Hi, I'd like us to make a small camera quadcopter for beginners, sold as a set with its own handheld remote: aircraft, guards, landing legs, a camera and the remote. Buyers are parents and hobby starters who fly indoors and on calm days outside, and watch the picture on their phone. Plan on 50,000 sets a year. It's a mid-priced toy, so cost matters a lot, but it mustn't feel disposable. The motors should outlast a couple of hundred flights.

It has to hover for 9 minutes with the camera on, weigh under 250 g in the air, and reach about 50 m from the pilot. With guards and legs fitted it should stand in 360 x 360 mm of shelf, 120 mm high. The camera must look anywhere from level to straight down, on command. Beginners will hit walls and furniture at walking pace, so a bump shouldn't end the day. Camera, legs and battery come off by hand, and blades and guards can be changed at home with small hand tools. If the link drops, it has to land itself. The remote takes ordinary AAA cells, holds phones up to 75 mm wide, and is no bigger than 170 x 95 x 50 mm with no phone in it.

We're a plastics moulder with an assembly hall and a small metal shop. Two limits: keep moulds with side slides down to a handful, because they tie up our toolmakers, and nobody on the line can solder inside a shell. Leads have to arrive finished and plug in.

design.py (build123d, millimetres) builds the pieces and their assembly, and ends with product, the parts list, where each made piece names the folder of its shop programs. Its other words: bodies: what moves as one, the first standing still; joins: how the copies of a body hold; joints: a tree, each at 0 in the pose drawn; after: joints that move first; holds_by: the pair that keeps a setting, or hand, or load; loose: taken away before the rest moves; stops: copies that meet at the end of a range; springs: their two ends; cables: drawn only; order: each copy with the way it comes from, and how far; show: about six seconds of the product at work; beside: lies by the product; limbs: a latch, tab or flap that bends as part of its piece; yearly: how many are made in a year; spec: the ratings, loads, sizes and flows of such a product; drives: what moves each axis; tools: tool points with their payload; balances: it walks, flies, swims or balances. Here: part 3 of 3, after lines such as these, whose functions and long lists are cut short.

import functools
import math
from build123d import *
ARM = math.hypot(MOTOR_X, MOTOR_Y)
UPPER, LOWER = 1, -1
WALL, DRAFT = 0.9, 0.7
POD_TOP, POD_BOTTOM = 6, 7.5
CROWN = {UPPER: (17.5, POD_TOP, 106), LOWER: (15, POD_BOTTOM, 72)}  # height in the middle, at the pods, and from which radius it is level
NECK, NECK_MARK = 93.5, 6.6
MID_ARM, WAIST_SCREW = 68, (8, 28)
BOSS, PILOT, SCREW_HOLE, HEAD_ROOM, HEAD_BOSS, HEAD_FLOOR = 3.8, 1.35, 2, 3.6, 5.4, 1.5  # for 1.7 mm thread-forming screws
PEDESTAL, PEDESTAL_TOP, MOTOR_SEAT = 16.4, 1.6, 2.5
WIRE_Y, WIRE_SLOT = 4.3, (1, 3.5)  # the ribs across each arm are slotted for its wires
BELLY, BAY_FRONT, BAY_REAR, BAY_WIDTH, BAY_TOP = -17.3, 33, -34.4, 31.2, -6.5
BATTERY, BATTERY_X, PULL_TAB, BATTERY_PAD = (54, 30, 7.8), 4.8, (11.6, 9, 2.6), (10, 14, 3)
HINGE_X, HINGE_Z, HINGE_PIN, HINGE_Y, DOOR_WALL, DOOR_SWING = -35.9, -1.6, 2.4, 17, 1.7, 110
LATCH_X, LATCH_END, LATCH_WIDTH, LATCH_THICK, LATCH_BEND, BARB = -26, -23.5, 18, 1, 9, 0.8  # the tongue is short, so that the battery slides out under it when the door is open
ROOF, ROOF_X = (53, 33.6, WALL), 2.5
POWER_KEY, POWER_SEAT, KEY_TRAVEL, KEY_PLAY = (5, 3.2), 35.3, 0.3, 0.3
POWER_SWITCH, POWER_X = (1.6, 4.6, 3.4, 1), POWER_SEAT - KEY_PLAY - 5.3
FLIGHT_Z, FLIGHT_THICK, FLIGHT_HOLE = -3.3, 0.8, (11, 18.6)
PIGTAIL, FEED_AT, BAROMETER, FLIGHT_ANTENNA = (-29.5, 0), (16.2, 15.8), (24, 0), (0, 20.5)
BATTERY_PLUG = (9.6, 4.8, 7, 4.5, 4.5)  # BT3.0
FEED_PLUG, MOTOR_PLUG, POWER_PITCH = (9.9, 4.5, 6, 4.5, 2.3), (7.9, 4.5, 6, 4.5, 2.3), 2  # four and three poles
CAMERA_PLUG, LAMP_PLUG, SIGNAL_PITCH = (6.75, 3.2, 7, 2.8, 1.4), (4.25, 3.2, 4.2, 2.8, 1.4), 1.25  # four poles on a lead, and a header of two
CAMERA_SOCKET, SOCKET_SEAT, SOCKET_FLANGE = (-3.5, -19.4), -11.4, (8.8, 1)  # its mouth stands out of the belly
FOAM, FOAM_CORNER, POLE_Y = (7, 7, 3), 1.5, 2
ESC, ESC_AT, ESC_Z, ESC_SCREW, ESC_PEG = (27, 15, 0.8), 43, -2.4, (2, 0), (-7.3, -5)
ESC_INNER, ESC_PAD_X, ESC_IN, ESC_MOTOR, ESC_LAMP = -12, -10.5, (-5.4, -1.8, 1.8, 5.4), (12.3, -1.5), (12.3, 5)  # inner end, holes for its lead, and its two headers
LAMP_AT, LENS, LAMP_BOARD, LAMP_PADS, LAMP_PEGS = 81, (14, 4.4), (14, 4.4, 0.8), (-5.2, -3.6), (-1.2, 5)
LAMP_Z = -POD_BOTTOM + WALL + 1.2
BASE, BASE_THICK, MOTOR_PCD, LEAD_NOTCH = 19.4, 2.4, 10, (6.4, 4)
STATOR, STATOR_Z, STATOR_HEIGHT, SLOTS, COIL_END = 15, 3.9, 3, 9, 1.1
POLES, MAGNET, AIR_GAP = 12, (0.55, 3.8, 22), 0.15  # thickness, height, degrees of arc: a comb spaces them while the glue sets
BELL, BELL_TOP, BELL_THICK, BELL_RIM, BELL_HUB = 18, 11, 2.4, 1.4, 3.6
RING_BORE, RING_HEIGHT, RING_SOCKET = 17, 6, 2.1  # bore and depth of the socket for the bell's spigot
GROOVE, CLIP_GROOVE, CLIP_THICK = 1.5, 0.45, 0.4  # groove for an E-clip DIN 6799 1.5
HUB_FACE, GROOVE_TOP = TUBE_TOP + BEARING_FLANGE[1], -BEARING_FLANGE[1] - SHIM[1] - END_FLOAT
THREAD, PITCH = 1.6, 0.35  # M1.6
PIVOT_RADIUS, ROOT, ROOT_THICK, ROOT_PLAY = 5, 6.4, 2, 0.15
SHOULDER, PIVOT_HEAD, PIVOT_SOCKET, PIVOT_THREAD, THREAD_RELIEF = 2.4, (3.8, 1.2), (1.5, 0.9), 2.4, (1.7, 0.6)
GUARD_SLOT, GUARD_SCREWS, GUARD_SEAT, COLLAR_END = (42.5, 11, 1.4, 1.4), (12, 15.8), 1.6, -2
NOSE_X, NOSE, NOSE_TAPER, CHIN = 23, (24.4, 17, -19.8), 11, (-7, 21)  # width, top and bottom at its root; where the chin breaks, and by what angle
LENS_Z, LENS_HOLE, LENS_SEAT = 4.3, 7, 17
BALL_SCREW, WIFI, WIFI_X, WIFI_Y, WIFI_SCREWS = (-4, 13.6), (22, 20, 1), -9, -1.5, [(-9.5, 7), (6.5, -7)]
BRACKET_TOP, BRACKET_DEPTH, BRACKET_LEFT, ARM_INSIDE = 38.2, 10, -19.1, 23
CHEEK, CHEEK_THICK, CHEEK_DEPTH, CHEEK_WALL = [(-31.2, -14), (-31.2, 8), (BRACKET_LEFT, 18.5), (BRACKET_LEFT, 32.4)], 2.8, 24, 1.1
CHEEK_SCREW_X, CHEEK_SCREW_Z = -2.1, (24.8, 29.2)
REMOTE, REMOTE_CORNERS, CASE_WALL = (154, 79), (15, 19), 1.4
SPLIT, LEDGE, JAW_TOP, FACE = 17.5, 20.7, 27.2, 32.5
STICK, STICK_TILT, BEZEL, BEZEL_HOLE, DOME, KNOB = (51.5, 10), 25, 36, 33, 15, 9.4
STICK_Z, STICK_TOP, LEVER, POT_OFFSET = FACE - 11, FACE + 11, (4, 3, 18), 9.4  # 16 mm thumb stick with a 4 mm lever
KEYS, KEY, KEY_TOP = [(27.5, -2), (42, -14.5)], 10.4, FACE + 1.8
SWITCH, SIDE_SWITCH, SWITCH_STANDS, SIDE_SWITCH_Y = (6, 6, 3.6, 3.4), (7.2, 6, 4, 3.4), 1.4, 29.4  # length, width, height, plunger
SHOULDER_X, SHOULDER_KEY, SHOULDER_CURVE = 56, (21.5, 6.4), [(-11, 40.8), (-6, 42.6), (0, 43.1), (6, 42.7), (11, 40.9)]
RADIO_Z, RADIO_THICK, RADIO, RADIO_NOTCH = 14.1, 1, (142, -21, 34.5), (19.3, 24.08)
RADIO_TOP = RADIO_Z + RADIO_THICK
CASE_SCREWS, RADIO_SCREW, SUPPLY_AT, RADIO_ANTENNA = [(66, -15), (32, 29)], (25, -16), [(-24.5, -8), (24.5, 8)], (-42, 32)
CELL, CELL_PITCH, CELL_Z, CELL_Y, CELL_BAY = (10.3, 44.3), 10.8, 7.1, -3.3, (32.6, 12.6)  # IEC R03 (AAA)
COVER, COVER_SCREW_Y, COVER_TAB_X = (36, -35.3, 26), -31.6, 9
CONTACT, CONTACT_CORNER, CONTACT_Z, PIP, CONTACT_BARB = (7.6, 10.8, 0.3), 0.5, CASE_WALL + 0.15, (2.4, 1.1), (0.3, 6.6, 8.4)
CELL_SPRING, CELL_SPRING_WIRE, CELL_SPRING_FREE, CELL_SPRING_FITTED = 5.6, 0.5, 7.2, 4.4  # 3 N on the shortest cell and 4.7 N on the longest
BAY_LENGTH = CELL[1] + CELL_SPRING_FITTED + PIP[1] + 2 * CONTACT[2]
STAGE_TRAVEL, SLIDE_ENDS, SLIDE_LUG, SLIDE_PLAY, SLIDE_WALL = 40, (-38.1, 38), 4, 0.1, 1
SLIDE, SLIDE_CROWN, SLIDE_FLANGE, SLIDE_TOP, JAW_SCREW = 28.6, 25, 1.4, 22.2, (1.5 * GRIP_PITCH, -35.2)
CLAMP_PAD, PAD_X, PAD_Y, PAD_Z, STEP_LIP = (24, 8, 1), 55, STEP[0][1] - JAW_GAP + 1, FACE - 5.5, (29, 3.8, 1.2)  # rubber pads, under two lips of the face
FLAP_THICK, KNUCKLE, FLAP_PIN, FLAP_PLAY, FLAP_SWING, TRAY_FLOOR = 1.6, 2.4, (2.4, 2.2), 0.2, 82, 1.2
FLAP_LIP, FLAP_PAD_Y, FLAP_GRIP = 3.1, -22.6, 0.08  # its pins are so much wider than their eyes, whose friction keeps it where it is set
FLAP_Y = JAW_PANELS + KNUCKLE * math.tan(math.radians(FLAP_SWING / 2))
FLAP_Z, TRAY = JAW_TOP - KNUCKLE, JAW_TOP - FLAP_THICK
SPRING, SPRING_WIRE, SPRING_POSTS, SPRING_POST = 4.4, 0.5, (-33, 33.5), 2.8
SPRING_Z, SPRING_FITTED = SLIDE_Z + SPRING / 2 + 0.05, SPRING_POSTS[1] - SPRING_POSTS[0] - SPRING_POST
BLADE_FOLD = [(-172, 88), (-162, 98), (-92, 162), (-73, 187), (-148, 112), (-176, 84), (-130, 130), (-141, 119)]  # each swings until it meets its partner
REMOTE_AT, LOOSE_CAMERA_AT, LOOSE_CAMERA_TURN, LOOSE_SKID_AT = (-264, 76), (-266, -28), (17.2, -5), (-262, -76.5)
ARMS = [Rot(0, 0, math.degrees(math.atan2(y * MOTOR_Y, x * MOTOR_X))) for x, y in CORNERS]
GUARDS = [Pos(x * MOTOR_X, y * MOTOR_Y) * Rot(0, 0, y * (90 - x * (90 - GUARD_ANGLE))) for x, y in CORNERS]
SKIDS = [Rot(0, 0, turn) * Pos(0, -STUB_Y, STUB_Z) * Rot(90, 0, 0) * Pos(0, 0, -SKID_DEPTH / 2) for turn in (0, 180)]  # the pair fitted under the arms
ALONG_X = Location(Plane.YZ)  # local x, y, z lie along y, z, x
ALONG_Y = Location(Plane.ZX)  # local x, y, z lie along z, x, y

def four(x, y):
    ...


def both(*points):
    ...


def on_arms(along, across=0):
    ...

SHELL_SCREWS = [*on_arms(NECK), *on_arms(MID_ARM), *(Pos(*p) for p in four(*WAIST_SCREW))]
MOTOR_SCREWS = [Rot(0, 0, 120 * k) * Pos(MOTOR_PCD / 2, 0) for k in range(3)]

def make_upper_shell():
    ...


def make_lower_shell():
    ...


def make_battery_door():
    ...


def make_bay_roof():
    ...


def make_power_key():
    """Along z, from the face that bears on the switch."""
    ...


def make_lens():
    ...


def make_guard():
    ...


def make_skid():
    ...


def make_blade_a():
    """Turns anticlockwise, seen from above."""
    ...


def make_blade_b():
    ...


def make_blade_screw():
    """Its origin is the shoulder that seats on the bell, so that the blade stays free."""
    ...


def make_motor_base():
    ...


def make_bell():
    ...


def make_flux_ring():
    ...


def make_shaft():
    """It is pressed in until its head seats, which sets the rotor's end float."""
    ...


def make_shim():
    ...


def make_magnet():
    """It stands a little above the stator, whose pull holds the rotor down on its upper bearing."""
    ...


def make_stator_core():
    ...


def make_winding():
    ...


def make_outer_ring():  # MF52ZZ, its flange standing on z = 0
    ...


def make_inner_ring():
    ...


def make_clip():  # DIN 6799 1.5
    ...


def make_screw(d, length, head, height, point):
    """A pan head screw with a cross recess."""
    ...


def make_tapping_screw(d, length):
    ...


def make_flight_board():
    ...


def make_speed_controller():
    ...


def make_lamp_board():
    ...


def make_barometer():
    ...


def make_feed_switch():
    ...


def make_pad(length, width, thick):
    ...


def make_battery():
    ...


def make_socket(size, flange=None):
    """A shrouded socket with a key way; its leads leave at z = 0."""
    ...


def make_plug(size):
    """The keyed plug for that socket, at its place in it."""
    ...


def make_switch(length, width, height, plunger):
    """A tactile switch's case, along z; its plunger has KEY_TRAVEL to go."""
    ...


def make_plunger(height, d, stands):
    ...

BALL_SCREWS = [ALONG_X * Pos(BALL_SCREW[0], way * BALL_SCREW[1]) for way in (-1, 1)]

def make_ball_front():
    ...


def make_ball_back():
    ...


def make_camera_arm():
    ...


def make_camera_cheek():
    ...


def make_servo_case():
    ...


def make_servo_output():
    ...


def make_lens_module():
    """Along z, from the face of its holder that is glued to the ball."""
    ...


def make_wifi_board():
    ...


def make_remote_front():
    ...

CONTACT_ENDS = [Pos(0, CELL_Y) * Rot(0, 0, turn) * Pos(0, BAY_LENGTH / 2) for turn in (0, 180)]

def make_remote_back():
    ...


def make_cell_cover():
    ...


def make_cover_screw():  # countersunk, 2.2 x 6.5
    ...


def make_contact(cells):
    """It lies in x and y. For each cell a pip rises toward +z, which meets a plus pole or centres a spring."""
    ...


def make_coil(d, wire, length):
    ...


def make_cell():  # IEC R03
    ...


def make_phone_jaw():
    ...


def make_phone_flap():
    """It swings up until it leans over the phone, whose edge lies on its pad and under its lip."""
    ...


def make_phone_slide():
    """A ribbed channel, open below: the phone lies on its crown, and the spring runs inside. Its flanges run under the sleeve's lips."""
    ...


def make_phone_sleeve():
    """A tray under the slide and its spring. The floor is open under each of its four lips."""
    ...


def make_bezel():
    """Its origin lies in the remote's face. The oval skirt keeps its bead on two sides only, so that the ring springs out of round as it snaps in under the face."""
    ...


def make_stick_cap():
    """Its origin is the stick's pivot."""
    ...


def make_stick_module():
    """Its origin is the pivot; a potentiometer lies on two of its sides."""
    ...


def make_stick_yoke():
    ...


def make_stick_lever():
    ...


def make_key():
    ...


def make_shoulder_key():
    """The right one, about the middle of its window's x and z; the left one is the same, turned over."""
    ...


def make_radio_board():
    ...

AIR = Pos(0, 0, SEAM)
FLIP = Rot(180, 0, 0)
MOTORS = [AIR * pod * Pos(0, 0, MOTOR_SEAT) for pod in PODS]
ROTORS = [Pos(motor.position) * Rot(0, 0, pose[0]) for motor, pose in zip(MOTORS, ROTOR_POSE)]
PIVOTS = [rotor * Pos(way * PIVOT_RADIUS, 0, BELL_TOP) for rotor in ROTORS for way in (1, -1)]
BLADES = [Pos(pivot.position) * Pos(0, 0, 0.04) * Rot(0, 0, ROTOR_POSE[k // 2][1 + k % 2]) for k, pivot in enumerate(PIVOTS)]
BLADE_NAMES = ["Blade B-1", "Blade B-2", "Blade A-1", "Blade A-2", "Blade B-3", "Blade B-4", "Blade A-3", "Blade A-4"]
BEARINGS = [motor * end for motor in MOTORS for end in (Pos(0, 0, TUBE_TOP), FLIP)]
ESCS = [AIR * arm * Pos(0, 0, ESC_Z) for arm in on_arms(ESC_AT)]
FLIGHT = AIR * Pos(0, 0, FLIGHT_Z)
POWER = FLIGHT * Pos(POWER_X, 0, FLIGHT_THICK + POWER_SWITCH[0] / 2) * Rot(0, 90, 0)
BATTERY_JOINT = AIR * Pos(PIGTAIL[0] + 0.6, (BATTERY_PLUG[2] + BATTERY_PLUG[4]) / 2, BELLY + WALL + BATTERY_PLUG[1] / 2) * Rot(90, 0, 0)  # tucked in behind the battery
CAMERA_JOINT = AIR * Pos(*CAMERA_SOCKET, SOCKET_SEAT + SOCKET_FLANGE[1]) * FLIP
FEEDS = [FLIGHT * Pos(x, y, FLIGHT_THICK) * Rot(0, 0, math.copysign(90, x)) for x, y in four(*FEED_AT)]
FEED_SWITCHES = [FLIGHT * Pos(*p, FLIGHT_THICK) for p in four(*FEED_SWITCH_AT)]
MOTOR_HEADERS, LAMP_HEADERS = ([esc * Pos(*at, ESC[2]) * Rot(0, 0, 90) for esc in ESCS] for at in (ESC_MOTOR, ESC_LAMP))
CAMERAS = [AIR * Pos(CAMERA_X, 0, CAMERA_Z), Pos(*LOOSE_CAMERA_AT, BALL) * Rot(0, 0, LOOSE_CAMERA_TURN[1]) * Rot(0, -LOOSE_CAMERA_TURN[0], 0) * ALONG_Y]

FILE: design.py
LOOSE_PLUG = Pos(LOOSE_CAMERA_AT[0] + 2, LOOSE_CAMERA_AT[1] + 26, CAMERA_PLUG[1] / 2 - 0.1) * Rot(0, 0, -90) * Rot(90, 0, 0)
WIFI_PLACE = ALONG_X * Pos(WIFI_Y, 0, WIFI_X)
HAND = Pos(*REMOTE_AT)
STICKS = [HAND * Pos(*p, STICK_Z) for p in both(STICK)]
SWITCHES = [HAND * Pos(*p, RADIO_TOP) for p in both(*KEYS)]
SUPPLY_HEADERS = [HAND * Pos(*p, RADIO_TOP) for p in SUPPLY_AT]
SIDE_SWITCHES = [HAND * Pos(way * SHOULDER_X, SIDE_SWITCH_Y, RADIO_TOP + SIDE_SWITCH[0] / 2) * ALONG_Y for way in (-1, 1)]
CONTACTS = [HAND * end * Pos(0, 0, CONTACT_Z) * Rot(90, 0, 0) for end in CONTACT_ENDS]
CELL_SPRINGS = [CONTACTS[1 if k else 0] * Pos(-k * CELL_PITCH, CELL_Z - CONTACT_Z, CONTACT[2]) for k in (-1, 0, 1)]
CELLS = [spring * Pos(0, 0, CELL_SPRING_FITTED) for spring in CELL_SPRINGS]
CLAMP_PADS = [*(HAND * Pos(x, y, PAD_Z) * Rot(90, 0, 0) for x, y in both((PAD_X, PAD_Y))), HAND * Pos(0, FLAP_PAD_Y, TRAY) * FLIP]


def copies(piece, places):
    return [place * piece for place in places]


def in_cameras(*places):
    return [camera * place for camera in CAMERAS for place in places]


if __name__ == "__main__":
    assembly = Compound(children=[
        AIR * make_lower_shell(),  # Lower shell-1
        AIR * make_upper_shell(),  # Upper shell-1
        AIR * make_battery_door(),  # Battery door-1
        AIR * make_bay_roof(),  # Bay roof-1
        AIR * ALONG_X * Pos(0, 0, POWER_SEAT - KEY_PLAY - 1.1) * make_power_key(),  # Power key-1
        *copies(make_lens(), [AIR * on_arms(LAMP_AT)[k] for k in (1, 2)]),  # Green lens
        *copies(make_lens(), [AIR * on_arms(LAMP_AT)[k] for k in (0, 3)]),  # Red lens
        *copies(make_guard(), [AIR * at * Pos(0, 0, POD_TOP) for at in GUARDS]),  # Guard
        *copies(make_skid(), [AIR * at for at in SKIDS] + [Pos(*LOOSE_SKID_AT)]),  # Skid
        *copies(make_blade_a(), [at for at, name in zip(BLADES, BLADE_NAMES) if "A" in name]),  # Blade A
        *copies(make_blade_b(), [at for at, name in zip(BLADES, BLADE_NAMES) if "A" not in name]),  # Blade B
        *copies(make_blade_screw(), PIVOTS),  # Blade screw
        *copies(make_motor_base(), MOTORS),  # Motor base
        *copies(make_stator_core(), [at * Rot(0, 0, 180) for at in MOTORS]),  # Stator core
        *copies(make_winding(), [at * Rot(0, 0, 180) for at in MOTORS]),  # Winding
        *copies(make_outer_ring(), BEARINGS),  # Bearing outer ring
        *copies(make_inner_ring(), BEARINGS),  # Bearing inner ring
        *copies(make_bell(), ROTORS),  # Bell
        *copies(make_flux_ring(), [at * Pos(0, 0, BELL_TOP - BELL_RIM - RING_HEIGHT) for at in ROTORS]),  # Flux ring
        *copies(make_magnet(), [at * Rot(0, 0, 360 * k / POLES) for at in ROTORS for k in range(POLES)]),  # Magnet
        *copies(make_shaft(), ROTORS),  # Shaft
        *copies(make_shim(), [at * Pos(0, 0, GROOVE_TOP - 0.03) for at in ROTORS]),  # Shaft shim
        *copies(make_clip(), [at * Pos(0, 0, GROOVE_TOP - CLIP_THICK - 0.03) for at in ROTORS]),  # Shaft clip
        *copies(make_screw(THREAD, 4, 3.2, 1.3, 0.2), [at * screw * Pos(0, 0, -PEDESTAL_TOP) * FLIP for at in MOTORS for screw in MOTOR_SCREWS]),  # Motor screw

        *copies(make_tapping_screw(1.4, 5), [AIR * at * Pos(r, 0, POD_TOP + GUARD_SEAT) for at in GUARDS for r in GUARD_SCREWS]),  # Guard screw
        *copies(make_tapping_screw(1.7, 6), [AIR * at * Pos(0, 0, -HEAD_FLOOR) * FLIP for at in SHELL_SCREWS]),  # Shell screw
        FLIGHT * make_flight_board(),  # Flight board-1
        *copies(make_tapping_screw(1.7, 8), [FLIGHT * Pos(*p, FLIGHT_THICK) for p in four(*FLIGHT_HOLE)]),  # Board screw
        FLIGHT * Pos(*BAROMETER, FLIGHT_THICK) * make_barometer(),  # Barometer-1
        FLIGHT * Pos(*BAROMETER, FLIGHT_THICK) * make_pad(*FOAM),  # Barometer foam-1
        AIR * Pos(ROOF_X, 0, BAY_TOP) * FLIP * make_pad(*BATTERY_PAD),  # Battery pad-1
        POWER * make_switch(*POWER_SWITCH),  # Power switch-1
        POWER * make_plunger(*POWER_SWITCH[2:], 0.8),  # Power plunger-1
        BATTERY_JOINT * make_socket(BATTERY_PLUG),  # Battery socket-1
        BATTERY_JOINT * make_plug(BATTERY_PLUG),  # Battery plug-1
        CAMERA_JOINT * make_socket(CAMERA_PLUG, SOCKET_FLANGE),  # Camera socket-1
        *copies(make_plug(CAMERA_PLUG), [CAMERA_JOINT, LOOSE_PLUG]),  # Camera plug
        *copies(make_socket(FEED_PLUG), FEEDS),  # Feed socket
        *copies(make_plug(FEED_PLUG), FEEDS),  # Feed plug
        *copies(make_feed_switch(), FEED_SWITCHES),  # Feed switch
        *copies(make_socket(MOTOR_PLUG), MOTOR_HEADERS),  # Motor socket
        *copies(make_plug(MOTOR_PLUG), MOTOR_HEADERS),  # Motor plug
        *copies(make_socket(LAMP_PLUG), LAMP_HEADERS),  # Lamp socket
        *copies(make_plug(LAMP_PLUG), LAMP_HEADERS),  # Lamp plug
        AIR * Pos(BATTERY_X, 0, BELLY + WALL) * make_battery(),  # Battery-1
        *copies(make_speed_controller(), ESCS),  # Speed controller
        *copies(make_tapping_screw(1.7, 5), [at * Pos(*ESC_SCREW, ESC[2]) for at in ESCS]),  # Controller screw
        *copies(make_lamp_board(), [AIR * at * Pos(0, 0, LAMP_Z + LAMP_BOARD[2]) * FLIP for at in on_arms(LAMP_AT)]),  # Lamp board
        *copies(make_ball_front(), CAMERAS),  # Ball front
        *copies(make_ball_back(), CAMERAS),  # Ball back
        *copies(make_camera_arm(), CAMERAS),  # Camera arm
        *copies(make_camera_cheek(), CAMERAS),  # Camera cheek
        *copies(make_servo_case(), CAMERAS),  # Servo case
        *copies(make_servo_output(), CAMERAS),  # Servo output
        *copies(make_lens_module(), in_cameras(ALONG_X * Pos(0, LENS_Z, LENS_SEAT))),  # Lens module
        *copies(make_wifi_board(), in_cameras(WIFI_PLACE)),  # WiFi board
        *copies(make_tapping_screw(1.7, 5), in_cameras(*[ALONG_X * Pos(*p, WIFI_X + WIFI[2]) for p in WIFI_SCREWS])),  # WiFi screw
        *copies(make_tapping_screw(1.7, 6), in_cameras(*[at * Pos(0, 0, -HEAD_FLOOR) * FLIP for at in BALL_SCREWS])),  # Ball screw
        *copies(make_tapping_screw(1.7, 6), in_cameras(*[ALONG_Y * Pos(z, CHEEK_SCREW_X, BRACKET_LEFT - CHEEK_WALL) * FLIP for z in CHEEK_SCREW_Z])),  # Cheek screw
        HAND * make_remote_back(),  # Remote back-1
        HAND * make_remote_front(),  # Remote front-1
        HAND * make_phone_jaw(),  # Phone jaw-1
        HAND * make_phone_flap(),  # Phone flap-1
        HAND * make_phone_slide(),  # Phone slide-1
        HAND * make_phone_sleeve(),  # Phone sleeve-1
        *copies(make_pad(*CLAMP_PAD), CLAMP_PADS),  # Clamp pad
        *copies(make_tapping_screw(1.7, 5), [HAND * Pos(*p, SLIDE_TOP - HEAD_FLOOR) * FLIP for p in both(JAW_SCREW)]),  # Jaw screw
        HAND * Pos(0, SPRING_POSTS[0] + SPRING_POST / 2, SPRING_Z) * Rot(-90, 0, 0) * make_coil(SPRING, SPRING_WIRE, SPRING_FITTED),  # Clamp spring-1
        HAND * Pos(0, 0, RADIO_Z) * make_radio_board(),  # Radio board-1
        *copies(make_tapping_screw(2.2, 6.5), [HAND * Pos(*p, RADIO_TOP) for p in both(RADIO_SCREW)]),  # Radio screw
        *copies(make_tapping_screw(2.2, 9.5), [HAND * Pos(*p, RADIO_Z - 1.6) * FLIP for p in both(*CASE_SCREWS)]),  # Case screw
        *copies(make_socket(LAMP_PLUG), SUPPLY_HEADERS),  # Supply socket
        *copies(make_plug(LAMP_PLUG), SUPPLY_HEADERS),  # Supply plug
        *copies(make_stick_module(), STICKS),  # Stick module
        *copies(make_stick_yoke(), STICKS),  # Stick yoke
        *copies(make_stick_lever(), STICKS),  # Stick lever
        *copies(make_stick_cap(), STICKS),  # Stick cap
        *copies(make_bezel(), [HAND * Pos(*p, FACE) for p in both(STICK)]),  # Bezel
        *copies(make_switch(*SWITCH), SWITCHES),  # Key switch
        *copies(make_plunger(*SWITCH[2:], SWITCH_STANDS), SWITCHES),  # Key plunger
        *copies(make_key(), [HAND * Pos(*p) for p in both(*KEYS)]),  # Key
        *copies(make_switch(*SIDE_SWITCH), SIDE_SWITCHES),  # Shoulder switch
        *copies(make_plunger(*SIDE_SWITCH[2:], SWITCH_STANDS), SIDE_SWITCHES),  # Shoulder plunger
        *copies(make_shoulder_key(), [HAND * Pos(way * SHOULDER_X, 0, SPLIT) * Rot(0, 90 - 90 * way, 0) for way in (-1, 1)]),  # Shoulder key
        *copies(make_contact(1), [at * Pos(CELL_PITCH, 0) for at in CONTACTS]),  # End contact
        *copies(make_contact(2), [at * Pos(-CELL_PITCH / 2, 0) for at in CONTACTS]),  # Bridge contact
        *copies(make_coil(CELL_SPRING, CELL_SPRING_WIRE, CELL_SPRING_FITTED), CELL_SPRINGS),  # Cell spring
        *copies(make_cell(), CELLS),  # Cell
        HAND * make_cell_cover(),  # Cell cover-1
        HAND * Pos(0, COVER_SCREW_Y) * FLIP * make_cover_screw(),  # Cover screw-1
    ])


# ---------------------------------------------------------------- The product


def spot(place, x=0, y=0, z=0):
    return [round(v, 3) for v in (place * Pos(x, y, z)).position]


def way_of(place, x=0, y=0, z=0):
    return [round(v, 4) for v in ((place * Pos(x, y, z)).position - place.position).normalized()]


def named(piece, count, group=0):
    """The names of one group of copies: named("Magnet", 12, 1) are those of the second motor."""
    return [f"{piece}-{group * count + k + 1}" for k in range(count)]


def made(folder, material, finish, **more):
    return {"folder": folder, "material": material, "finish": finish, **more}


def bought(name, material, finish, grams, **more):
    return {"bought": name, "material": material, "finish": finish, "grams": grams, **more}


def put(names, source=None, travel=30, **more):
    return {"put": [names] if isinstance(names, str) else names, **({"from": source, "travel": travel} if source else {}), **more}


def wire(d, colour, place, start, points, end, bodies=None):
    """A lead through points of one place, leaving the first and reaching the last along the ways given."""
    ways = [start, *(Vector(b) - Vector(a) for a, b in zip(points, points[2:])), end]
    return {"d": d, "finish": f"{colour} plastic", "through": [[body, spot(place, *p), way_of(place, *way)] for body, p, way in zip(bodies or ["frame"] * len(points), points, ways)]}


UP, DOWN = [0, 0, 1], [0, 0, -1]
WHITE, BLACK, GREY, IVORY = "#f3f3f5 plastic", "#232426 plastic", "#3b3c3e plastic", "#e8dfc4 plastic"


def poles(count, pitch):
    return [(n - (count - 1) / 2) * pitch for n in range(count)]


def plug_top(size):
    return size[2] + size[4]


def arm_wires(k):
    """The controller's lead to the flight board, and the leads of the motor and the lamp, which lie in the ribs' slots."""
    arm, top, wires = AIR * ARMS[k], ESC_Z + ESC[2], []
    for x, across, (d, colour) in zip(poles(4, POWER_PITCH), ESC_IN, ((1.2, "red"), (0.7, "white"), (0.7, "blue"), (1.2, "black"))):
        a, b = (arm.inverse() * FEEDS[k] * Pos(x, 0, plug_top(FEED_PLUG))).position, Vector(ESC_AT + ESC_PAD_X, across, top)
        wires.append(wire(d, colour, arm, UP, [a, ((a.X + b.X) / 2, (a.Y + b.Y) / 2, a.Z + 4.2), (b.X, b.Y, a.Z - 1), b], DOWN))
    along, high, slot = ESC_AT + ESC_MOTOR[0], top + plug_top(MOTOR_PLUG), -0.5 - WIRE_SLOT[1]
    crossed = 1 if k % 2 else -1  # the clockwise motors, 1 and 3, have their outer leads crossed in the plug
    for n, (colour, across) in enumerate(zip(("yellow", "orange", "black"), poles(3, POWER_PITCH)[::crossed])):
        y, z = ESC_MOTOR[1] + across, slot + 0.5 + 0.95 * n
        wires.append(wire(0.9, colour, arm, UP, [(along, y, high), (along + 2.8, y * 0.8, high + 2.4), (along + 6, y * 0.6 - 1.4, high - 1), (MID_ARM - 4, -WIRE_Y + across / 4, z + 2.4), (MID_ARM, -WIRE_Y, z), (MID_ARM + 4, -WIRE_Y, z),
                                                  (NECK - 4, -WIRE_Y, z), (NECK, -WIRE_Y, z), (NECK + 4, 0.3 - WIRE_Y, z + 0.5), (ARM - 14.5, n - 2, 2.4), (ARM - 9.6, n - 1, MOTOR_SEAT + 1), (ARM - 6.6, n - 1, MOTOR_SEAT + 3.1)], (1, 0, 1.3)))
    high = top + plug_top(LAMP_PLUG)
    for n, (colour, across) in enumerate(zip(("blue", "red"), poles(2, SIGNAL_PITCH))):
        y, z, pad = ESC_LAMP[1] + across, slot + 1.4 + 0.7 * n, LAMP_AT + LAMP_PADS[n]
        wires.append(wire(0.6, colour, arm, UP, [(along, y, high), (along + 2.2, y - 0.2, high + 2), (along + 5, y - 0.4, high - 1), (MID_ARM - 3.4, WIRE_Y, z + 0.5), (MID_ARM, WIRE_Y, z), (MID_ARM + 2.6, WIRE_Y - 0.2, z + 0.3),
                                                  (pad - 1.8, 1.6, z + 0.8), (pad, 0, LAMP_Z + LAMP_BOARD[2])], DOWN))
    return wires


def socket_wires():
    """The camera's socket hangs on the flight board by a loop, which lets it be seated first."""
    x, y = CAMERA_SOCKET
    return [wire(0.6, colour, AIR, UP, [(x + dx, y, SOCKET_SEAT + SOCKET_FLANGE[1]), (x + dx, y - 1.6, -7.8), (x + dx + 1.5, y - 6.6, -4.6), (x + dx + 1.5, y - 6.4, 0.4), (x + dx, y - 2, 1), (x + dx, y, FLIGHT_Z + FLIGHT_THICK)], DOWN)
            for dx, colour in zip(poles(4, SIGNAL_PITCH), ("red", "black", "white", "yellow"))]


def camera_wires(k):
    camera, face = CAMERAS[k], WIFI_X + WIFI[2]
    bracket, ball = ("loose camera", "loose camera") if k else ("frame", "camera")
    plug = camera.inverse() * (LOOSE_PLUG if k else CAMERA_JOINT) * Pos(0, 0, plug_top(CAMERA_PLUG))
    slack = [(-13.5, -17, 17), (-10.5, -25.5, 8)] if k else [(-18, -21, 22), (-13, -28, 7)]
    lead = [plug.position, *slack, (-4.6, -29.4, 2.1), (0, -25, 0), (0, -17, -1), (face + 1.8, WIFI_Y - 7.5, -5)]
    return [wire(1.4, "white", camera, way_of(plug, z=1), lead, (-1, 0.3, 0), [bracket] * 5 + [ball] * 2),
            *[wire(0.6, colour, camera, (0, -1, 0), [(1, 0.5, z - 1), (-2.5, -4, z - 0.5), (face + 1.8, WIFI_Y - 6, z)], (-1, 0, 0), [ball] * 3) for z, colour in ((-6, "orange"), (-6.8, "red"), (-7.6, "brown"))],
            wire(0.3, "black", camera, (-1, 0, 0), [(LENS_SEAT - 5, 0, LENS_Z + 3), (2, -1, 8.5), (face + 1.2, WIFI_Y, 7.6)], (-1, 0, 0), [ball] * 3)]


def supply_wires():
    wires, half, lying = [], plug_top(BATTERY_PLUG) / 2, BELLY + WALL + BATTERY_PLUG[1] / 2
    for way, colour, pad in ((-1, "black", SUPPLY_AT[0]), (1, "red", SUPPLY_AT[1])):
        x = PIGTAIL[0] + 0.6 + way * POLE_Y  # both pairs are looped, so that plug and socket come out through the door
        wires.append(wire(1.6, colour, AIR, (-1, -0.4, 0), [(BATTERY_X - BATTERY[0] / 2, -4 - 2 * way, lying + 3.6), (x + 0.4, -9.4, lying + 5.4), (x, -13.8, lying + 3.4), (x, -10.2, lying - 0.4), (x, -half, lying)], (0, 1, 0)))
        wires.append(wire(1.6, colour, AIR, (0, 1, 0), [(x, half, lying), (x, 10.2, lying - 0.4), (x, 13.8, lying + 3.4), (x, 9.4, lying + 6.6), (x - way / 2, 4.4 + way, lying + 7.2), (PIGTAIL[0], way * POLE_Y, FLIGHT_Z)], UP))
        y, over = CELL_Y + way * (BAY_LENGTH / 2 - 0.6), CELL_BAY[1] + CASE_WALL + 0.7  # it passes under the clamp's sleeve, and up through the board's notch to its plug
        high = RADIO_TOP + plug_top(LAMP_PLUG)
        route = [(CELL_PITCH, y, CELL_BAY[1] - 0.8), (CELL_PITCH + 2, y - way * 1.1, over), (16.8, y - way * 5.3, over), (18.6, y - way * 8.6, over - 2.2),
                 (19.9, way * 10.8, over - 2.1), (20.8, way * 9.1, high - 2.2), (22.2, way * 8.4, high + 2), (way * pad[0] - SIGNAL_PITCH / 2, pad[1], high)]
        wires.append(wire(0.7, colour, HAND, UP, [(way * u, v, w) for u, v, w in route], DOWN))
    return wires


def aerials():
    """Quarter-wave wires: each is soldered at one end only, and its tip is tucked against the shell."""
    (x, y), (u, v) = FLIGHT_ANTENNA, RADIO_ANTENNA
    return [wire(0.8, "grey", FLIGHT, UP, [(x, y, FLIGHT_THICK), (x, y - 4, 13), (x, 0, CROWN[UPPER][0] - WALL - FLIGHT_Z - 0.4)], (0, -1, 0)),
            wire(0.8, "grey", HAND, UP, [(u, v, RADIO_TOP), (u - 5, v - 1, FACE - 6), (u - 22, v - 2, FACE - CASE_WALL - 0.4)], (-1, 0, 0))]


def motor_steps(k):
    n, rings = k + 1, list(zip(named("Bearing outer ring", 2, k), named("Bearing inner ring", 2, k)))
    return [{"group": f"rotor {n}", "steps": [put(f"Bell-{n}"), put(f"Shaft-{n}", UP), put(f"Flux ring-{n}", DOWN), *[put(named("Magnet", POLES, k)[pole::2], DOWN) for pole in (0, 1)]]},
            {"group": f"motor {n}", "steps": [put(f"Motor base-{n}"), put(list(rings[0]), UP), put(list(rings[1]), DOWN), put([f"Stator core-{n}", f"Winding-{n}"], UP),
                                              put(f"@rotor {n}", UP), put(f"Shaft shim-{n}", DOWN), put(f"Shaft clip-{n}", way_of(ROTORS[k], x=-1))]},
            put(f"@motor {n}", UP), put(named("Motor screw", 3, k), DOWN)]


def camera_steps(k):
    n, back, left = k + 1, way_of(CAMERAS[k], x=-1), way_of(CAMERAS[k], y=-1)
    ahead, right = [-v for v in back], [-v for v in left]
    return [{"group": f"ball back {n}", "steps": [put(f"Ball back-{n}"), put(f"WiFi board-{n}", ahead), put(named("WiFi screw", 2, k), ahead)]},
            {"group": f"camera {n}", "steps": [put(f"Ball front-{n}"), put(f"Lens module-{n}", back), put([f"Servo case-{n}", f"Servo output-{n}"], back), put(f"@ball back {n}", back),
                                               put(named("Ball screw", 2, k), back), put(f"Camera arm-{n}", right, 70), put(f"Camera cheek-{n}", left), put(named("Cheek screw", 2, k), left)]}]


def pairs(a, b, count):
    return [[f"{a}-{k + 1}", f"{b}-{k + 1}"] for k in range(count)]


def joined(a, b, count, how):
    return [[*pair, how] for pair in pairs(a, b, count)]


def key_joint(name, place, switch, plunger):
    """The key lies on its sprung plunger; outward, only the key moves through its free play"""
    return {"name": name, "type": "slide", "on": "frame", "moves": name, "at": spot(place), "axis": way_of(place, z=1), "range": [-KEY_TRAVEL, KEY_PLAY], "holds_by": [switch, plunger]}


CAMERA_PIECES = ["Ball front", "Ball back", "Camera arm", "Camera cheek", "Servo case", "Servo output", "Lens module", "WiFi board", "Camera plug"]
KEY_SETS = [("power key", "Power key-1", "Power switch-1", "Power plunger-1", POWER),
            *[(f"key {k + 1}", f"Key-{k + 1}", f"Key switch-{k + 1}", f"Key plunger-{k + 1}", at) for k, at in enumerate(SWITCHES)],
            *[(f"shoulder key {k + 1}", f"Shoulder key-{k + 1}", f"Shoulder switch-{k + 1}", f"Shoulder plunger-{k + 1}", at) for k, at in enumerate(SIDE_SWITCHES)]]
DOOR_HINGE = {"at": spot(AIR, HINGE_X, 0, HINGE_Z), "axis": [0, 1, 0]}
FLAP_HINGE = {"at": spot(HAND, 0, FLAP_Y, FLAP_Z), "axis": [1, 0, 0]}
STATOR_UNIT, BEARING_UNIT = "wound stator 1503, 9 slots, 3.7 V 4.5 A, 4500 rpm/V, 0.17 ohm", "flanged ball bearing MF52ZZ 2 x 5 x 2.5"
SERVO_UNIT, STICK_UNIT = "micro servo 2 g, 3.7 V, 0.02 N m, with gearbox and potentiometer", "thumb stick 16 mm, two 10k potentiometers, sprung to centre"
POWER_UNIT, KEY_UNIT, SHOULDER_UNIT = "side-push tactile switch 4.6 x 3.4, 50 mA", "tactile switch 6 x 6 x 5, 50 mA", "right-angle tactile switch 6 x 6, 50 mA"
PLUGS = {"Battery": 1, "Camera": 1, "Feed": 4, "Motor": 4, "Lamp": 4, "Supply": 2}
SPRUNG_CONTACTS = ["End contact-2", "Bridge contact-1", "Bridge contact-2"]  # those that the three cell springs stand on
MOTOR_THREAD = {"d": THREAD, "pitch": PITCH}
spin = lambda turns: {f"rotor {k + 1}": 360 * turns * (1 if k % 2 else -1) for k in range(4)}

product = {
    "name": "Camera quadcopter with remote",
    "yearly": 50000,
    "pieces": {
        "Lower shell": made("lower_shell", "ABS", WHITE),
        "Upper shell": made("upper_shell", "ABS", WHITE),
        "Battery door": made("battery_door", "ABS", WHITE),
        "Bay roof": made("bay_roof", "ABS", WHITE),
        "Power key": made("power_key", "ABS", GREY),
        "Green lens": made("lens", "PC", "#35c06a plastic"),
        "Red lens": made("lens", "PC", "#e0452e plastic"),
        "Guard": made("guard", "PP", WHITE),
        "Skid": made("skid", "PP", WHITE),
        "Blade A": made("blade_a", "PC", "#8a8781 plastic"),
        "Blade B": made("blade_b", "PC", "#8a8781 plastic"),
        "Blade screw": made("blade_screw", "cold-heading steel C10C", "nickel", threads=[{"male": True, **MOTOR_THREAD, "from": [0, 0, -PITCH], "to": [0, 0, -PIVOT_THREAD]}]),
        "Motor base": made("motor_base", "aluminium A380", "aluminium", threads=[{"male": False, **MOTOR_THREAD, "from": spot(at), "to": spot(at, z=BASE_THICK)} for at in MOTOR_SCREWS]),
        "Stator core": bought(STATOR_UNIT, "electrical steel M270-35A", "#2c4a38 paint", 1.7),
        "Winding": bought(STATOR_UNIT, "copper", "copper", 1.2),
        "Bearing outer ring": bought(BEARING_UNIT, "bearing steel 100Cr6", "steel", 0.18),
        "Bearing inner ring": bought(BEARING_UNIT, "bearing steel 100Cr6", "steel", 0.06),
        "Bell": made("bell", "aluminium A380", "aluminium", threads=[{"male": False, **MOTOR_THREAD, "from": [x, 0, BELL_TOP - THREAD_RELIEF[1]], "to": [x, 0, BELL_TOP - BELL_THICK]} for x in (-PIVOT_RADIUS, PIVOT_RADIUS)]),
        "Flux ring": made("flux_ring", "mild steel S235", "nickel"),
        "Magnet": bought("arc magnet N48, 16.4 x 15.3 x 3.8, 22 degrees", "neodymium", "nickel", 0.05),
        "Shaft": made("shaft", "stainless steel 420", "stainless steel"),
        "Shaft shim": bought("shim washer 2 x 3.2 x 0.2", "stainless steel 304", "stainless steel", 0.01),
        "Shaft clip": {"bought": "DIN6799 1.5"},
        "Motor screw": {"bought": "ISO7045 M1.6x4"},
        "Guard screw": {"bought": "TAPPING 1.4x5"},
        "Shell screw": {"bought": "TAPPING 1.7x6"},
        "Flight board": made("flight_board", "FR4", "green"),
        "Board screw": {"bought": "TAPPING 1.7x8"},
        "Barometer": bought("pressure sensor BMP280, 3 V", "steel", "steel", 0.01),
        "Barometer foam": made("barometer_foam", "foam", "black foam"),
        "Battery pad": made("battery_pad", "foam", "black foam"),
        "Power switch": bought(POWER_UNIT, "PA6", BLACK, 0.06),
        "Power plunger": bought(POWER_UNIT, "PA6", BLACK, 0.01),
        "Battery socket": bought("battery socket BT3.0, 15 A, 30 A peak", "PA6", WHITE, 0.6),
        "Battery plug": bought("battery plug BT3.0, 15 A, 30 A peak", "PA6", WHITE, 0.6),
        "Camera socket": bought("flanged socket on a lead, 4 poles at 1.25 mm, 1 A", "PA6", IVORY, 0.2),
        "Camera plug": bought("plug, 4 poles at 1.25 mm, 1 A", "PA6", WHITE, 0.1),
        "Feed socket": bought("header, 4 poles at 2 mm, 5 A", "PA6", IVORY, 0.25),
        "Feed plug": bought("plug, 4 poles at 2 mm, 5 A", "PA6", WHITE, 0.2),
        "Feed switch": bought("P-channel transistor 3.3 x 3.3, 20 V, at most 0.01 ohm at a gate voltage of 2.5 V", "FR4", BLACK, 0.03),
        "Motor socket": bought("header, 3 poles at 2 mm, 5 A", "PA6", IVORY, 0.2),
        "Motor plug": bought("plug, 3 poles at 2 mm, 5 A", "PA6", WHITE, 0.15),
        "Lamp socket": bought("header, 2 poles at 1.25 mm, 1 A", "PA6", IVORY, 0.05),
        "Lamp plug": bought("plug, 2 poles at 1.25 mm, 1 A", "PA6", WHITE, 0.04),
        "Battery": bought("lithium polymer battery 3.7 V 1200 mAh 25C with protection circuit, thermistor and pull tab", "aluminium laminate", "aluminium", 28),
        "Speed controller": made("speed_controller", "FR4", "green"),
        "Controller screw": {"bought": "TAPPING 1.7x5"},
        "Lamp board": made("lamp_board", "FR4", "white"),
        "Ball front": made("ball_front", "ABS", WHITE),
        "Ball back": made("ball_back", "ABS", WHITE),
        "Camera arm": made("camera_arm", "ABS", WHITE),
        "Camera cheek": made("camera_cheek", "ABS", WHITE),
        "Servo case": bought(SERVO_UNIT, "ABS", "#23407a plastic", 2),
        "Servo output": bought(SERVO_UNIT, "acetal (POM)", WHITE, 0.1),
        "Lens module": bought("camera module 720p with M7 lens and ribbon", "PC", BLACK, 0.8),
        "WiFi board": bought("WiFi video module 3.7 V 1 W with printed aerial", "FR4", BLACK, 1.8),
        "WiFi screw": {"bought": "TAPPING 1.7x5"},
        "Ball screw": {"bought": "TAPPING 1.7x6"},
        "Cheek screw": {"bought": "TAPPING 1.7x6"},
        "Remote back": made("remote_back", "ABS", BLACK),
        "Remote front": made("remote_front", "ABS", GREY),
        "Phone jaw": made("phone_jaw", "ABS", GREY),
        "Phone flap": made("phone_flap", "ABS", GREY),
        "Phone slide": made("phone_slide", "ABS", BLACK),
        "Phone sleeve": made("phone_sleeve", "ABS", BLACK),
        "Clamp pad": made("clamp_pad", "rubber", "black rubber"),
        "Jaw screw": {"bought": "TAPPING 1.7x5"},
        "Clamp spring": made("clamp_spring", "spring steel", "nickel"),
        "Radio board": made("radio_board", "FR4", "green"),
        "Radio screw": {"bought": "TAPPING 2.2x6.5"},
        "Case screw": {"bought": "TAPPING 2.2x9.5"},
        "Supply socket": bought("header, 2 poles at 1.25 mm, 1 A", "PA6", IVORY, 0.05),
        "Supply plug": bought("plug, 2 poles at 1.25 mm, 1 A", "PA6", WHITE, 0.04),
        "Stick module": bought(STICK_UNIT, "steel", "steel", 4),
        "Stick yoke": bought(STICK_UNIT, "acetal (POM)", WHITE, 0.3),
        "Stick lever": bought(STICK_UNIT, "acetal (POM)", BLACK, 0.4),
        "Stick cap": made("stick_cap", "ABS", BLACK),
        "Bezel": made("bezel", "ABS", BLACK),
        "Key switch": bought(KEY_UNIT, "PA6", BLACK, 0.2),
        "Key plunger": bought(KEY_UNIT, "PA6", BLACK, 0.03),
        "Key": made("key", "ABS", GREY),
        "Shoulder switch": bought(SHOULDER_UNIT, "PA6", BLACK, 0.3),
        "Shoulder plunger": bought(SHOULDER_UNIT, "PA6", BLACK, 0.03),
        "Shoulder key": made("shoulder_key", "ABS", BLACK),
        "End contact": made("end_contact", "steel DC01", "nickel"),
        "Bridge contact": made("bridge_contact", "steel DC01", "nickel"),
        "Cell spring": made("cell_spring", "spring steel", "nickel"),
        "Cell": {"bought": "CELL AAA"},
        "Cell cover": made("cell_cover", "ABS", BLACK),
        "Cover screw": bought("countersunk thread-forming screw 2.2 x 6.5", "steel", "blackened steel", 0.2, threads=[{"male": True, "d": 2.2, "pitch": -0.8, "from": [0, 0, -1.1], "to": [0, 0, -6.5]}]),
    },
    "bodies": {
        "frame": ["Lower shell-1"],
        **{f"rotor {k + 1}": [f"Bell-{k + 1}", f"Flux ring-{k + 1}", f"Shaft-{k + 1}", f"Shaft shim-{k + 1}", f"Shaft clip-{k + 1}", *named("Magnet", POLES, k), *named("Bearing inner ring", 2, k), *named("Blade screw", 2, k)] for k in range(4)},
        **{f"blade {k + 1}": [name] for k, name in enumerate(BLADE_NAMES)},
        "camera": ["Ball front-1", "Ball back-1", "Servo case-1", "Lens module-1", "WiFi board-1", *named("WiFi screw", 2), *named("Ball screw", 2)],
        "door": ["Battery door-1"],
        **{f"stick yoke {n}": [f"Stick yoke-{n}"] for n in (1, 2)},
        **{f"stick {n}": [f"Stick lever-{n}", f"Stick cap-{n}"] for n in (1, 2)},
        "loose camera": [f"{piece}-2" for piece in CAMERA_PIECES] + [name for screw in ("WiFi screw", "Ball screw", "Cheek screw") for name in named(screw, 2, 1)],
        "phone sleeve": ["Phone sleeve-1"],
        "phone clamp": ["Phone jaw-1", "Phone slide-1", *named("Jaw screw", 2)],
        "phone flap": ["Phone flap-1", "Clamp pad-3"],
        **{name: [key, plunger] for name, key, _, plunger, _ in KEY_SETS},
    },
    "joins": [
        *joined("Shaft", "Bell", 4, "press"), *joined("Flux ring", "Bell", 4, "glue"), *joined("Stator core", "Motor base", 4, "glue"), *joined("Shaft clip", "Shaft", 4, "snap"),
        *[[magnet, f"Flux ring-{k + 1}", "glue"] for k in range(4) for magnet in named("Magnet", POLES, k)],
        *[[ring, f"Motor base-{k + 1}", "press"] for k in range(4) for ring in named("Bearing outer ring", 2, k)],
        *[[ring, f"Shaft-{k + 1}", "press"] for k in range(4) for ring in named("Bearing inner ring", 2, k)],  # a push fit between hub and clip, so that the rotor can be drawn
        *[[screw, f"Bell-{k + 1}", "glue"] for k in range(4) for screw in named("Blade screw", 2, k)],  # a patch of thread locker, which a key breaks
        *[[screw, f"Motor base-{k + 1}", "glue"] for k in range(4) for screw in named("Motor screw", 3, k)],  # the same
        *[[part, "Flight board-1", "solder"] for part in ("Barometer-1", "Power switch-1", *named("Feed socket", 4), *named("Feed switch", 4))],
        *joined("Motor socket", "Speed controller", 4, "solder"), *joined("Lamp socket", "Speed controller", 4, "solder"),
        ["Barometer foam-1", "Flight board-1", "glue"], ["Battery pad-1", "Bay roof-1", "glue"], ["Battery socket-1", "Lower shell-1", "rests"],
        *[join for kind, count in PLUGS.items() for join in joined(f"{kind} plug", f"{kind} socket", count, "press")],  # plugs hold by their sprung contacts, and pull out by hand
        *[[part, "Lower shell-1", "snap"] for part in ("Skid-1", "Skid-2", "Camera arm-1")],
        *joined("Lens module", "Ball front", 2, "glue"), *joined("Stick cap", "Stick lever", 2, "press"),
        *[[part, "Radio board-1", "solder"] for part in named("Stick module", 2) + named("Key switch", 4) + named("Shoulder switch", 2) + named("Supply socket", 2)],
        *[[bezel, "Remote front-1", "snap"] for bezel in named("Bezel", 2)],
        *[[pad, part, "glue"] for pad, part in zip(named("Clamp pad", 3), ("Remote front-1", "Remote front-1", "Phone flap-1"))],
        *[[spring, contact, "solder"] for spring, contact in zip(named("Cell spring", 3), SPRUNG_CONTACTS)],
        *[[contact, "Remote back-1", "press"] for contact in named("End contact", 2) + named("Bridge contact", 2)],
    ],
    "joints": [
        *[{"name": f"rotor {k + 1}", "type": "hinge", "on": "frame", "moves": f"rotor {k + 1}", "at": spot(at, z=STATOR_Z), "axis": UP} for k, at in enumerate(ROTORS)],
        *[{"name": f"blade {k + 1}", "type": "hinge", "on": f"rotor {k // 2 + 1}", "moves": f"blade {k + 1}", "at": spot(at, z=ROOT_THICK / 2), "axis": UP, "range": BLADE_FOLD[k], "holds_by": "load"} for k, at in enumerate(PIVOTS)],
        {"name": "camera tilt", "type": "hinge", "on": "frame", "moves": "camera", "at": spot(CAMERAS[0]), "axis": [0, 1, 0], "range": [0, 90]},
        {"name": "door", "type": "hinge", "on": "frame", "moves": "door", **DOOR_HINGE, "range": [0, DOOR_SWING], "after": {"latch": LATCH_BEND}, "holds_by": ["Battery door-1", "Lower shell-1"]},
        *[{"name": name, "type": "hinge", "on": "frame", "moves": f"stick yoke {n}", "at": spot(STICKS[n - 1]), "axis": [-1, 0, 0], "range": [-STICK_TILT, STICK_TILT],
           "holds_by": [f"Stick module-{n}", f"Stick yoke-{n}"]} for n, name in ((1, "climb stick"), (2, "pitch stick"))],
        *[{"name": name, "type": "hinge", "on": f"stick yoke {n}", "moves": f"stick {n}", "at": spot(STICKS[n - 1]), "axis": [0, 1, 0], "range": [-STICK_TILT, STICK_TILT],
           "holds_by": [f"Stick yoke-{n}", f"Stick lever-{n}"]} for n, name in ((1, "yaw stick"), (2, "roll stick"))],
        {"name": "loose camera", "type": "slide", "on": "frame", "moves": "loose camera", "at": spot(CAMERAS[1]), "axis": UP, "range": [0, 60], "loose": True},
        *[{"name": name, "type": "slide", "on": on, "moves": name, "at": spot(HAND, 0, 0, SPLIT), "axis": [0, -1, 0], "range": [0, STAGE_TRAVEL]} for name, on in (("phone sleeve", "frame"), ("phone clamp", "phone sleeve"))],
        {"name": "phone flap", "type": "hinge", "on": "phone clamp", "moves": "phone flap", **FLAP_HINGE, "range": [0, FLAP_SWING], "holds_by": ["Phone flap-1", "Phone jaw-1"]},
        *[key_joint(name, at, switch, plunger) for name, _, switch, plunger, at in KEY_SETS],
    ],
    "limbs": [{"name": "latch", "of": "Battery door-1", "box": [[BAY_REAR + 1.2, -LATCH_WIDTH, BELLY - 4], [LATCH_END + 1, LATCH_WIDTH, BELLY]], "at": spot(AIR, BAY_REAR + 1.2, 0, BELLY - 0.1 - LATCH_THICK / 2), "axis": [0, 1, 0], "range": [0, LATCH_BEND]}],

    "stops": [
        *[{"joint": "phone sleeve", "at": travel, "between": ["Phone sleeve-1", "Remote front-1"]} for travel in (0, STAGE_TRAVEL)],
        {"joint": "phone clamp", "at": 0, "between": ["Phone jaw-1", "Phone sleeve-1"]},
        {"joint": "phone clamp", "at": STAGE_TRAVEL, "between": ["Phone slide-1", "Phone sleeve-1"]},
        *[{"joint": "phone flap", "at": angle, "between": ["Phone flap-1", "Phone jaw-1"]} for angle in (0, FLAP_SWING)],
        {"joint": "door", "at": 0, "between": ["Battery door-1", "Lower shell-1"]},
        {"joint": "door", "at": DOOR_SWING, "between": ["Battery door-1", "Upper shell-1"]},
        *[{"joint": name, "at": -KEY_TRAVEL, "between": [plunger, switch]} for name, _, switch, plunger, _ in KEY_SETS],
        *[{"joint": name, "at": KEY_PLAY, "between": [key, "Upper shell-1" if at is POWER else "Remote front-1"]} for name, key, _, _, at in KEY_SETS],
    ],
    "springs": [{"copy": "Clamp spring-1", "from": ["phone clamp", spot(HAND, 0, SPRING_POSTS[0] + SPRING_POST / 2, SPRING_Z)], "to": ["frame", spot(HAND, 0, SPRING_POSTS[1] - SPRING_POST / 2, SPRING_Z)]}],
    "drives": [
        *[{"joint": f"rotor {k + 1}", "by": [f"Stator core-{k + 1}", f"Flux ring-{k + 1}"], "rated": 0.0055, "peak": 0.0088, "speed": 60000, "brake": False} for k in range(4)],
        {"joint": "camera tilt", "by": ["Servo output-1", "Servo case-1"], "rated": 0.01, "peak": 0.02, "speed": 300, "brake": False},
    ],
    "tools": [{"on": "Lens module-1", "at": spot(CAMERAS[0], NOSE_X, 0, LENS_Z), "payload_kg": 0}],
    "balances": True,
    # Rotors: at 7,500 rpm and 4.9 mN m each, the four lift 184 g; at 10,000 rpm and 8.8 mN m they lift 330 g, on the 3.15 V that the cell then holds.
    # Each rotor is balanced with a dab of putty in the bell. Rotors 1 and 3 turn clockwise, because their outer leads are crossed in the plug.
    # Cell rail, 3.7 V, 6.5 A in hover and 18.5 A at peak: battery, BT3.0 plug and socket on 20 AWG leads, the flight board's planes and a transistor in each feed; from each feed header, red and black 24 AWG to a speed controller (4.5 A peak).
    # Logic rail, 3.0 V, 60 mA: the flight board's regulator, latched on by the power key; processor, inertial chip, barometer, transceiver and its wire aerial.
    # Motors: three half bridges on each speed controller, then a keyed plug and three phase wires along the arm; white is the throttle signal. They commutate from back-EMF, without brake or encoder.
    # Each speed controller is flashed through six pads on its underside; no gate hangs on its programming lines.
    # Lamps, 3.7 V, 12 mA each: a keyed plug on the speed controller; red from the cell rail, blue back to the flight board's lamp transistor.
    # Camera, 3.7 V, 0.4 A, switched with the logic, behind a 0.75 A resettable fuse: four-core lead through the hollow pivot to the WiFi board, which feeds the servo (red, brown, and orange for its signal) and the lens module (ribbon).
    # Failsafe: under 3.5 V the lamps flash and the remote sounds. Under 3.3 V, or a second after the link is lost, the aircraft levels and descends under power at 0.7 m/s by its barometer, and stops its rotors once it has landed.
    # Stop: only the remote's stop key or a blocked rotor ends the throttle signals at once, and a held power key makes the processor drop its own rail.
    # The feed transistors conduct only while the logic rail is up, so the power key cuts the speed controllers off; these also open their bridges whenever the flight board's signal is missing.
    # Remote, 4.5 V, 30 mA, 110 mA with the sounder: three cells, red and black, each with its own plug, to the radio board, which carries sticks, keys, lamp and sounder.
    "cables": [*(w for k in range(4) for w in arm_wires(k)), *socket_wires(), *camera_wires(0), *camera_wires(1), *supply_wires(), *aerials()],
    "order": [
        put("Lower shell-1"),
        put(named("Green lens", 2) + named("Red lens", 2), UP), put(named("Lamp board", 4), UP),
        put("Camera socket-1", UP), {"group": "roof", "steps": [put("Bay roof-1"), put("Battery pad-1", DOWN)]}, put("@roof", UP),
        *(step for n in range(1, 5) for step in ({"group": f"controller {n}", "steps": [put(f"Speed controller-{n}"), put([f"Motor socket-{n}", f"Lamp socket-{n}"], UP)]}, put(f"@controller {n}", UP))),
        put(named("Controller screw", 4), UP),
        {"group": "flight board", "steps": [put("Flight board-1"), put("Barometer-1", UP), put(["Power switch-1", "Power plunger-1"], UP), put(named("Feed switch", 4), UP), put(named("Feed socket", 4), UP), put("Barometer foam-1", UP)]},
        put("@flight board", UP), put(named("Board screw", 4), UP),
        *(step for k in range(4) for step in motor_steps(k)),
        put(named("Feed plug", 4) + named("Motor plug", 4) + named("Lamp plug", 4), UP),  # every lead is soldered to its board on the bench, and only plugged in here
        put("Battery-1", [-1, 0, 0], 80),  # the user slides it in last, through the open door, and plugs it in outside
        {"group": "battery joint", "steps": [put("Battery socket-1"), put("Battery plug-1", [0, -1, 0])]}, put("@battery joint", [-1, 0, 0]),
        put("Battery door-1", UP, turn={**DOOR_HINGE, "angle": 60}), put("Power key-1", UP),
        put("Upper shell-1", UP, 40), put(named("Shell screw", 12), DOWN),
        put(named("Guard", 4), UP), put(named("Guard screw", 8), UP), put(BLADE_NAMES, UP), put(named("Blade screw", 8), UP),
        *camera_steps(0), put("@camera 1", [1, 0, 0], 60), put("Camera plug-1", DOWN, 14),
        *[put(f"Skid-{k + 1}", way_of(at, y=-1), 10) for k, at in enumerate(SKIDS)],
        {"group": "radio board", "steps": [put("Radio board-1"), *[put(pair, UP) for pair in [[f"Stick {part}-{n}" for part in ("module", "yoke", "lever")] for n in (1, 2)] + pairs("Key switch", "Key plunger", 4) + pairs("Shoulder switch", "Shoulder plunger", 2)],
                                           put(named("Stick cap", 2), UP), put(named("Supply socket", 2), UP)]},
        {"group": "flap", "steps": [put("Phone flap-1"), put("Clamp pad-3", DOWN)]},
        {"group": "jaw", "steps": [put("Phone jaw-1"), put("@flap", DOWN, turn={**FLAP_HINGE, "angle": FLAP_SWING})]},
        {"group": "clamp", "steps": [put("Phone slide-1"), put("Clamp spring-1", DOWN), put("Phone sleeve-1", [0, -1, 0], 80), put("@jaw", UP), put(named("Jaw screw", 2), DOWN)]},
        {"group": "face", "steps": [put("Remote front-1"), put(named("Clamp pad", 2), [0, -1, 0]), put("@clamp", path=[[0, -30, 0], [0, 0, -30]]), put(named("Key", 4), DOWN), put(named("Bezel", 2), UP)]},
        *[{"group": f"sprung contact {k + 1}", "steps": [put(contact), put(f"Cell spring-{k + 1}", way_of(CELL_SPRINGS[k], z=1))]} for k, contact in enumerate(SPRUNG_CONTACTS)],
        {"group": "remote", "steps": [put("Remote back-1"), put("End contact-1", DOWN), *[put(f"@sprung contact {n}", DOWN) for n in (1, 2, 3)], put("@radio board", UP), put(named("Radio screw", 2), UP), put(named("Supply plug", 2), UP),
                                      put(named("Shoulder key", 2), UP), put("@face", UP, 40), put(named("Case screw", 4), DOWN), put(named("Cell", 3), DOWN),
                                      put("Cell cover-1", path=[[0, -1.7, -0.3], [0, 0, -20]], turn={"at": spot(HAND, 0, COVER[2] + 1.2, CASE_WALL + 0.05), "axis": [1, 0, 0], "angle": 10}), put("Cover screw-1", DOWN)]},
        put("@remote", UP, 60), put("Camera plug-2", UP), *camera_steps(1), put("@camera 2", UP, 60), put("Skid-3", UP),
    ],
    "show": [
        {"move": {"climb stick": 20, **spin(2)}, "seconds": 1.5},
        {"light": True, "move": {"camera tilt": 90, "pitch stick": 20, **spin(6)}, "seconds": 2, "steady": True},
        {"move": {"camera tilt": 0, "pitch stick": -20, **spin(10)}, "seconds": 2, "steady": True},
        {"move": {"climb stick": 0, "pitch stick": 0, **spin(11)}, "seconds": 1},
    ],
    "beside": ["Remote back-1", "Ball back-2", "Camera plug-2", "Skid-3"],
    # Mass, estimated: 160 g flying, 115 g for the remote with its cells, 25 g for the camera and the skid that lie beside. As built it flies at about 184 g, which the power and the flight time are for.
    "spec": {"grams": 300, "volts": 3.7, "watts": 24, "run_hours": 0.15},
}
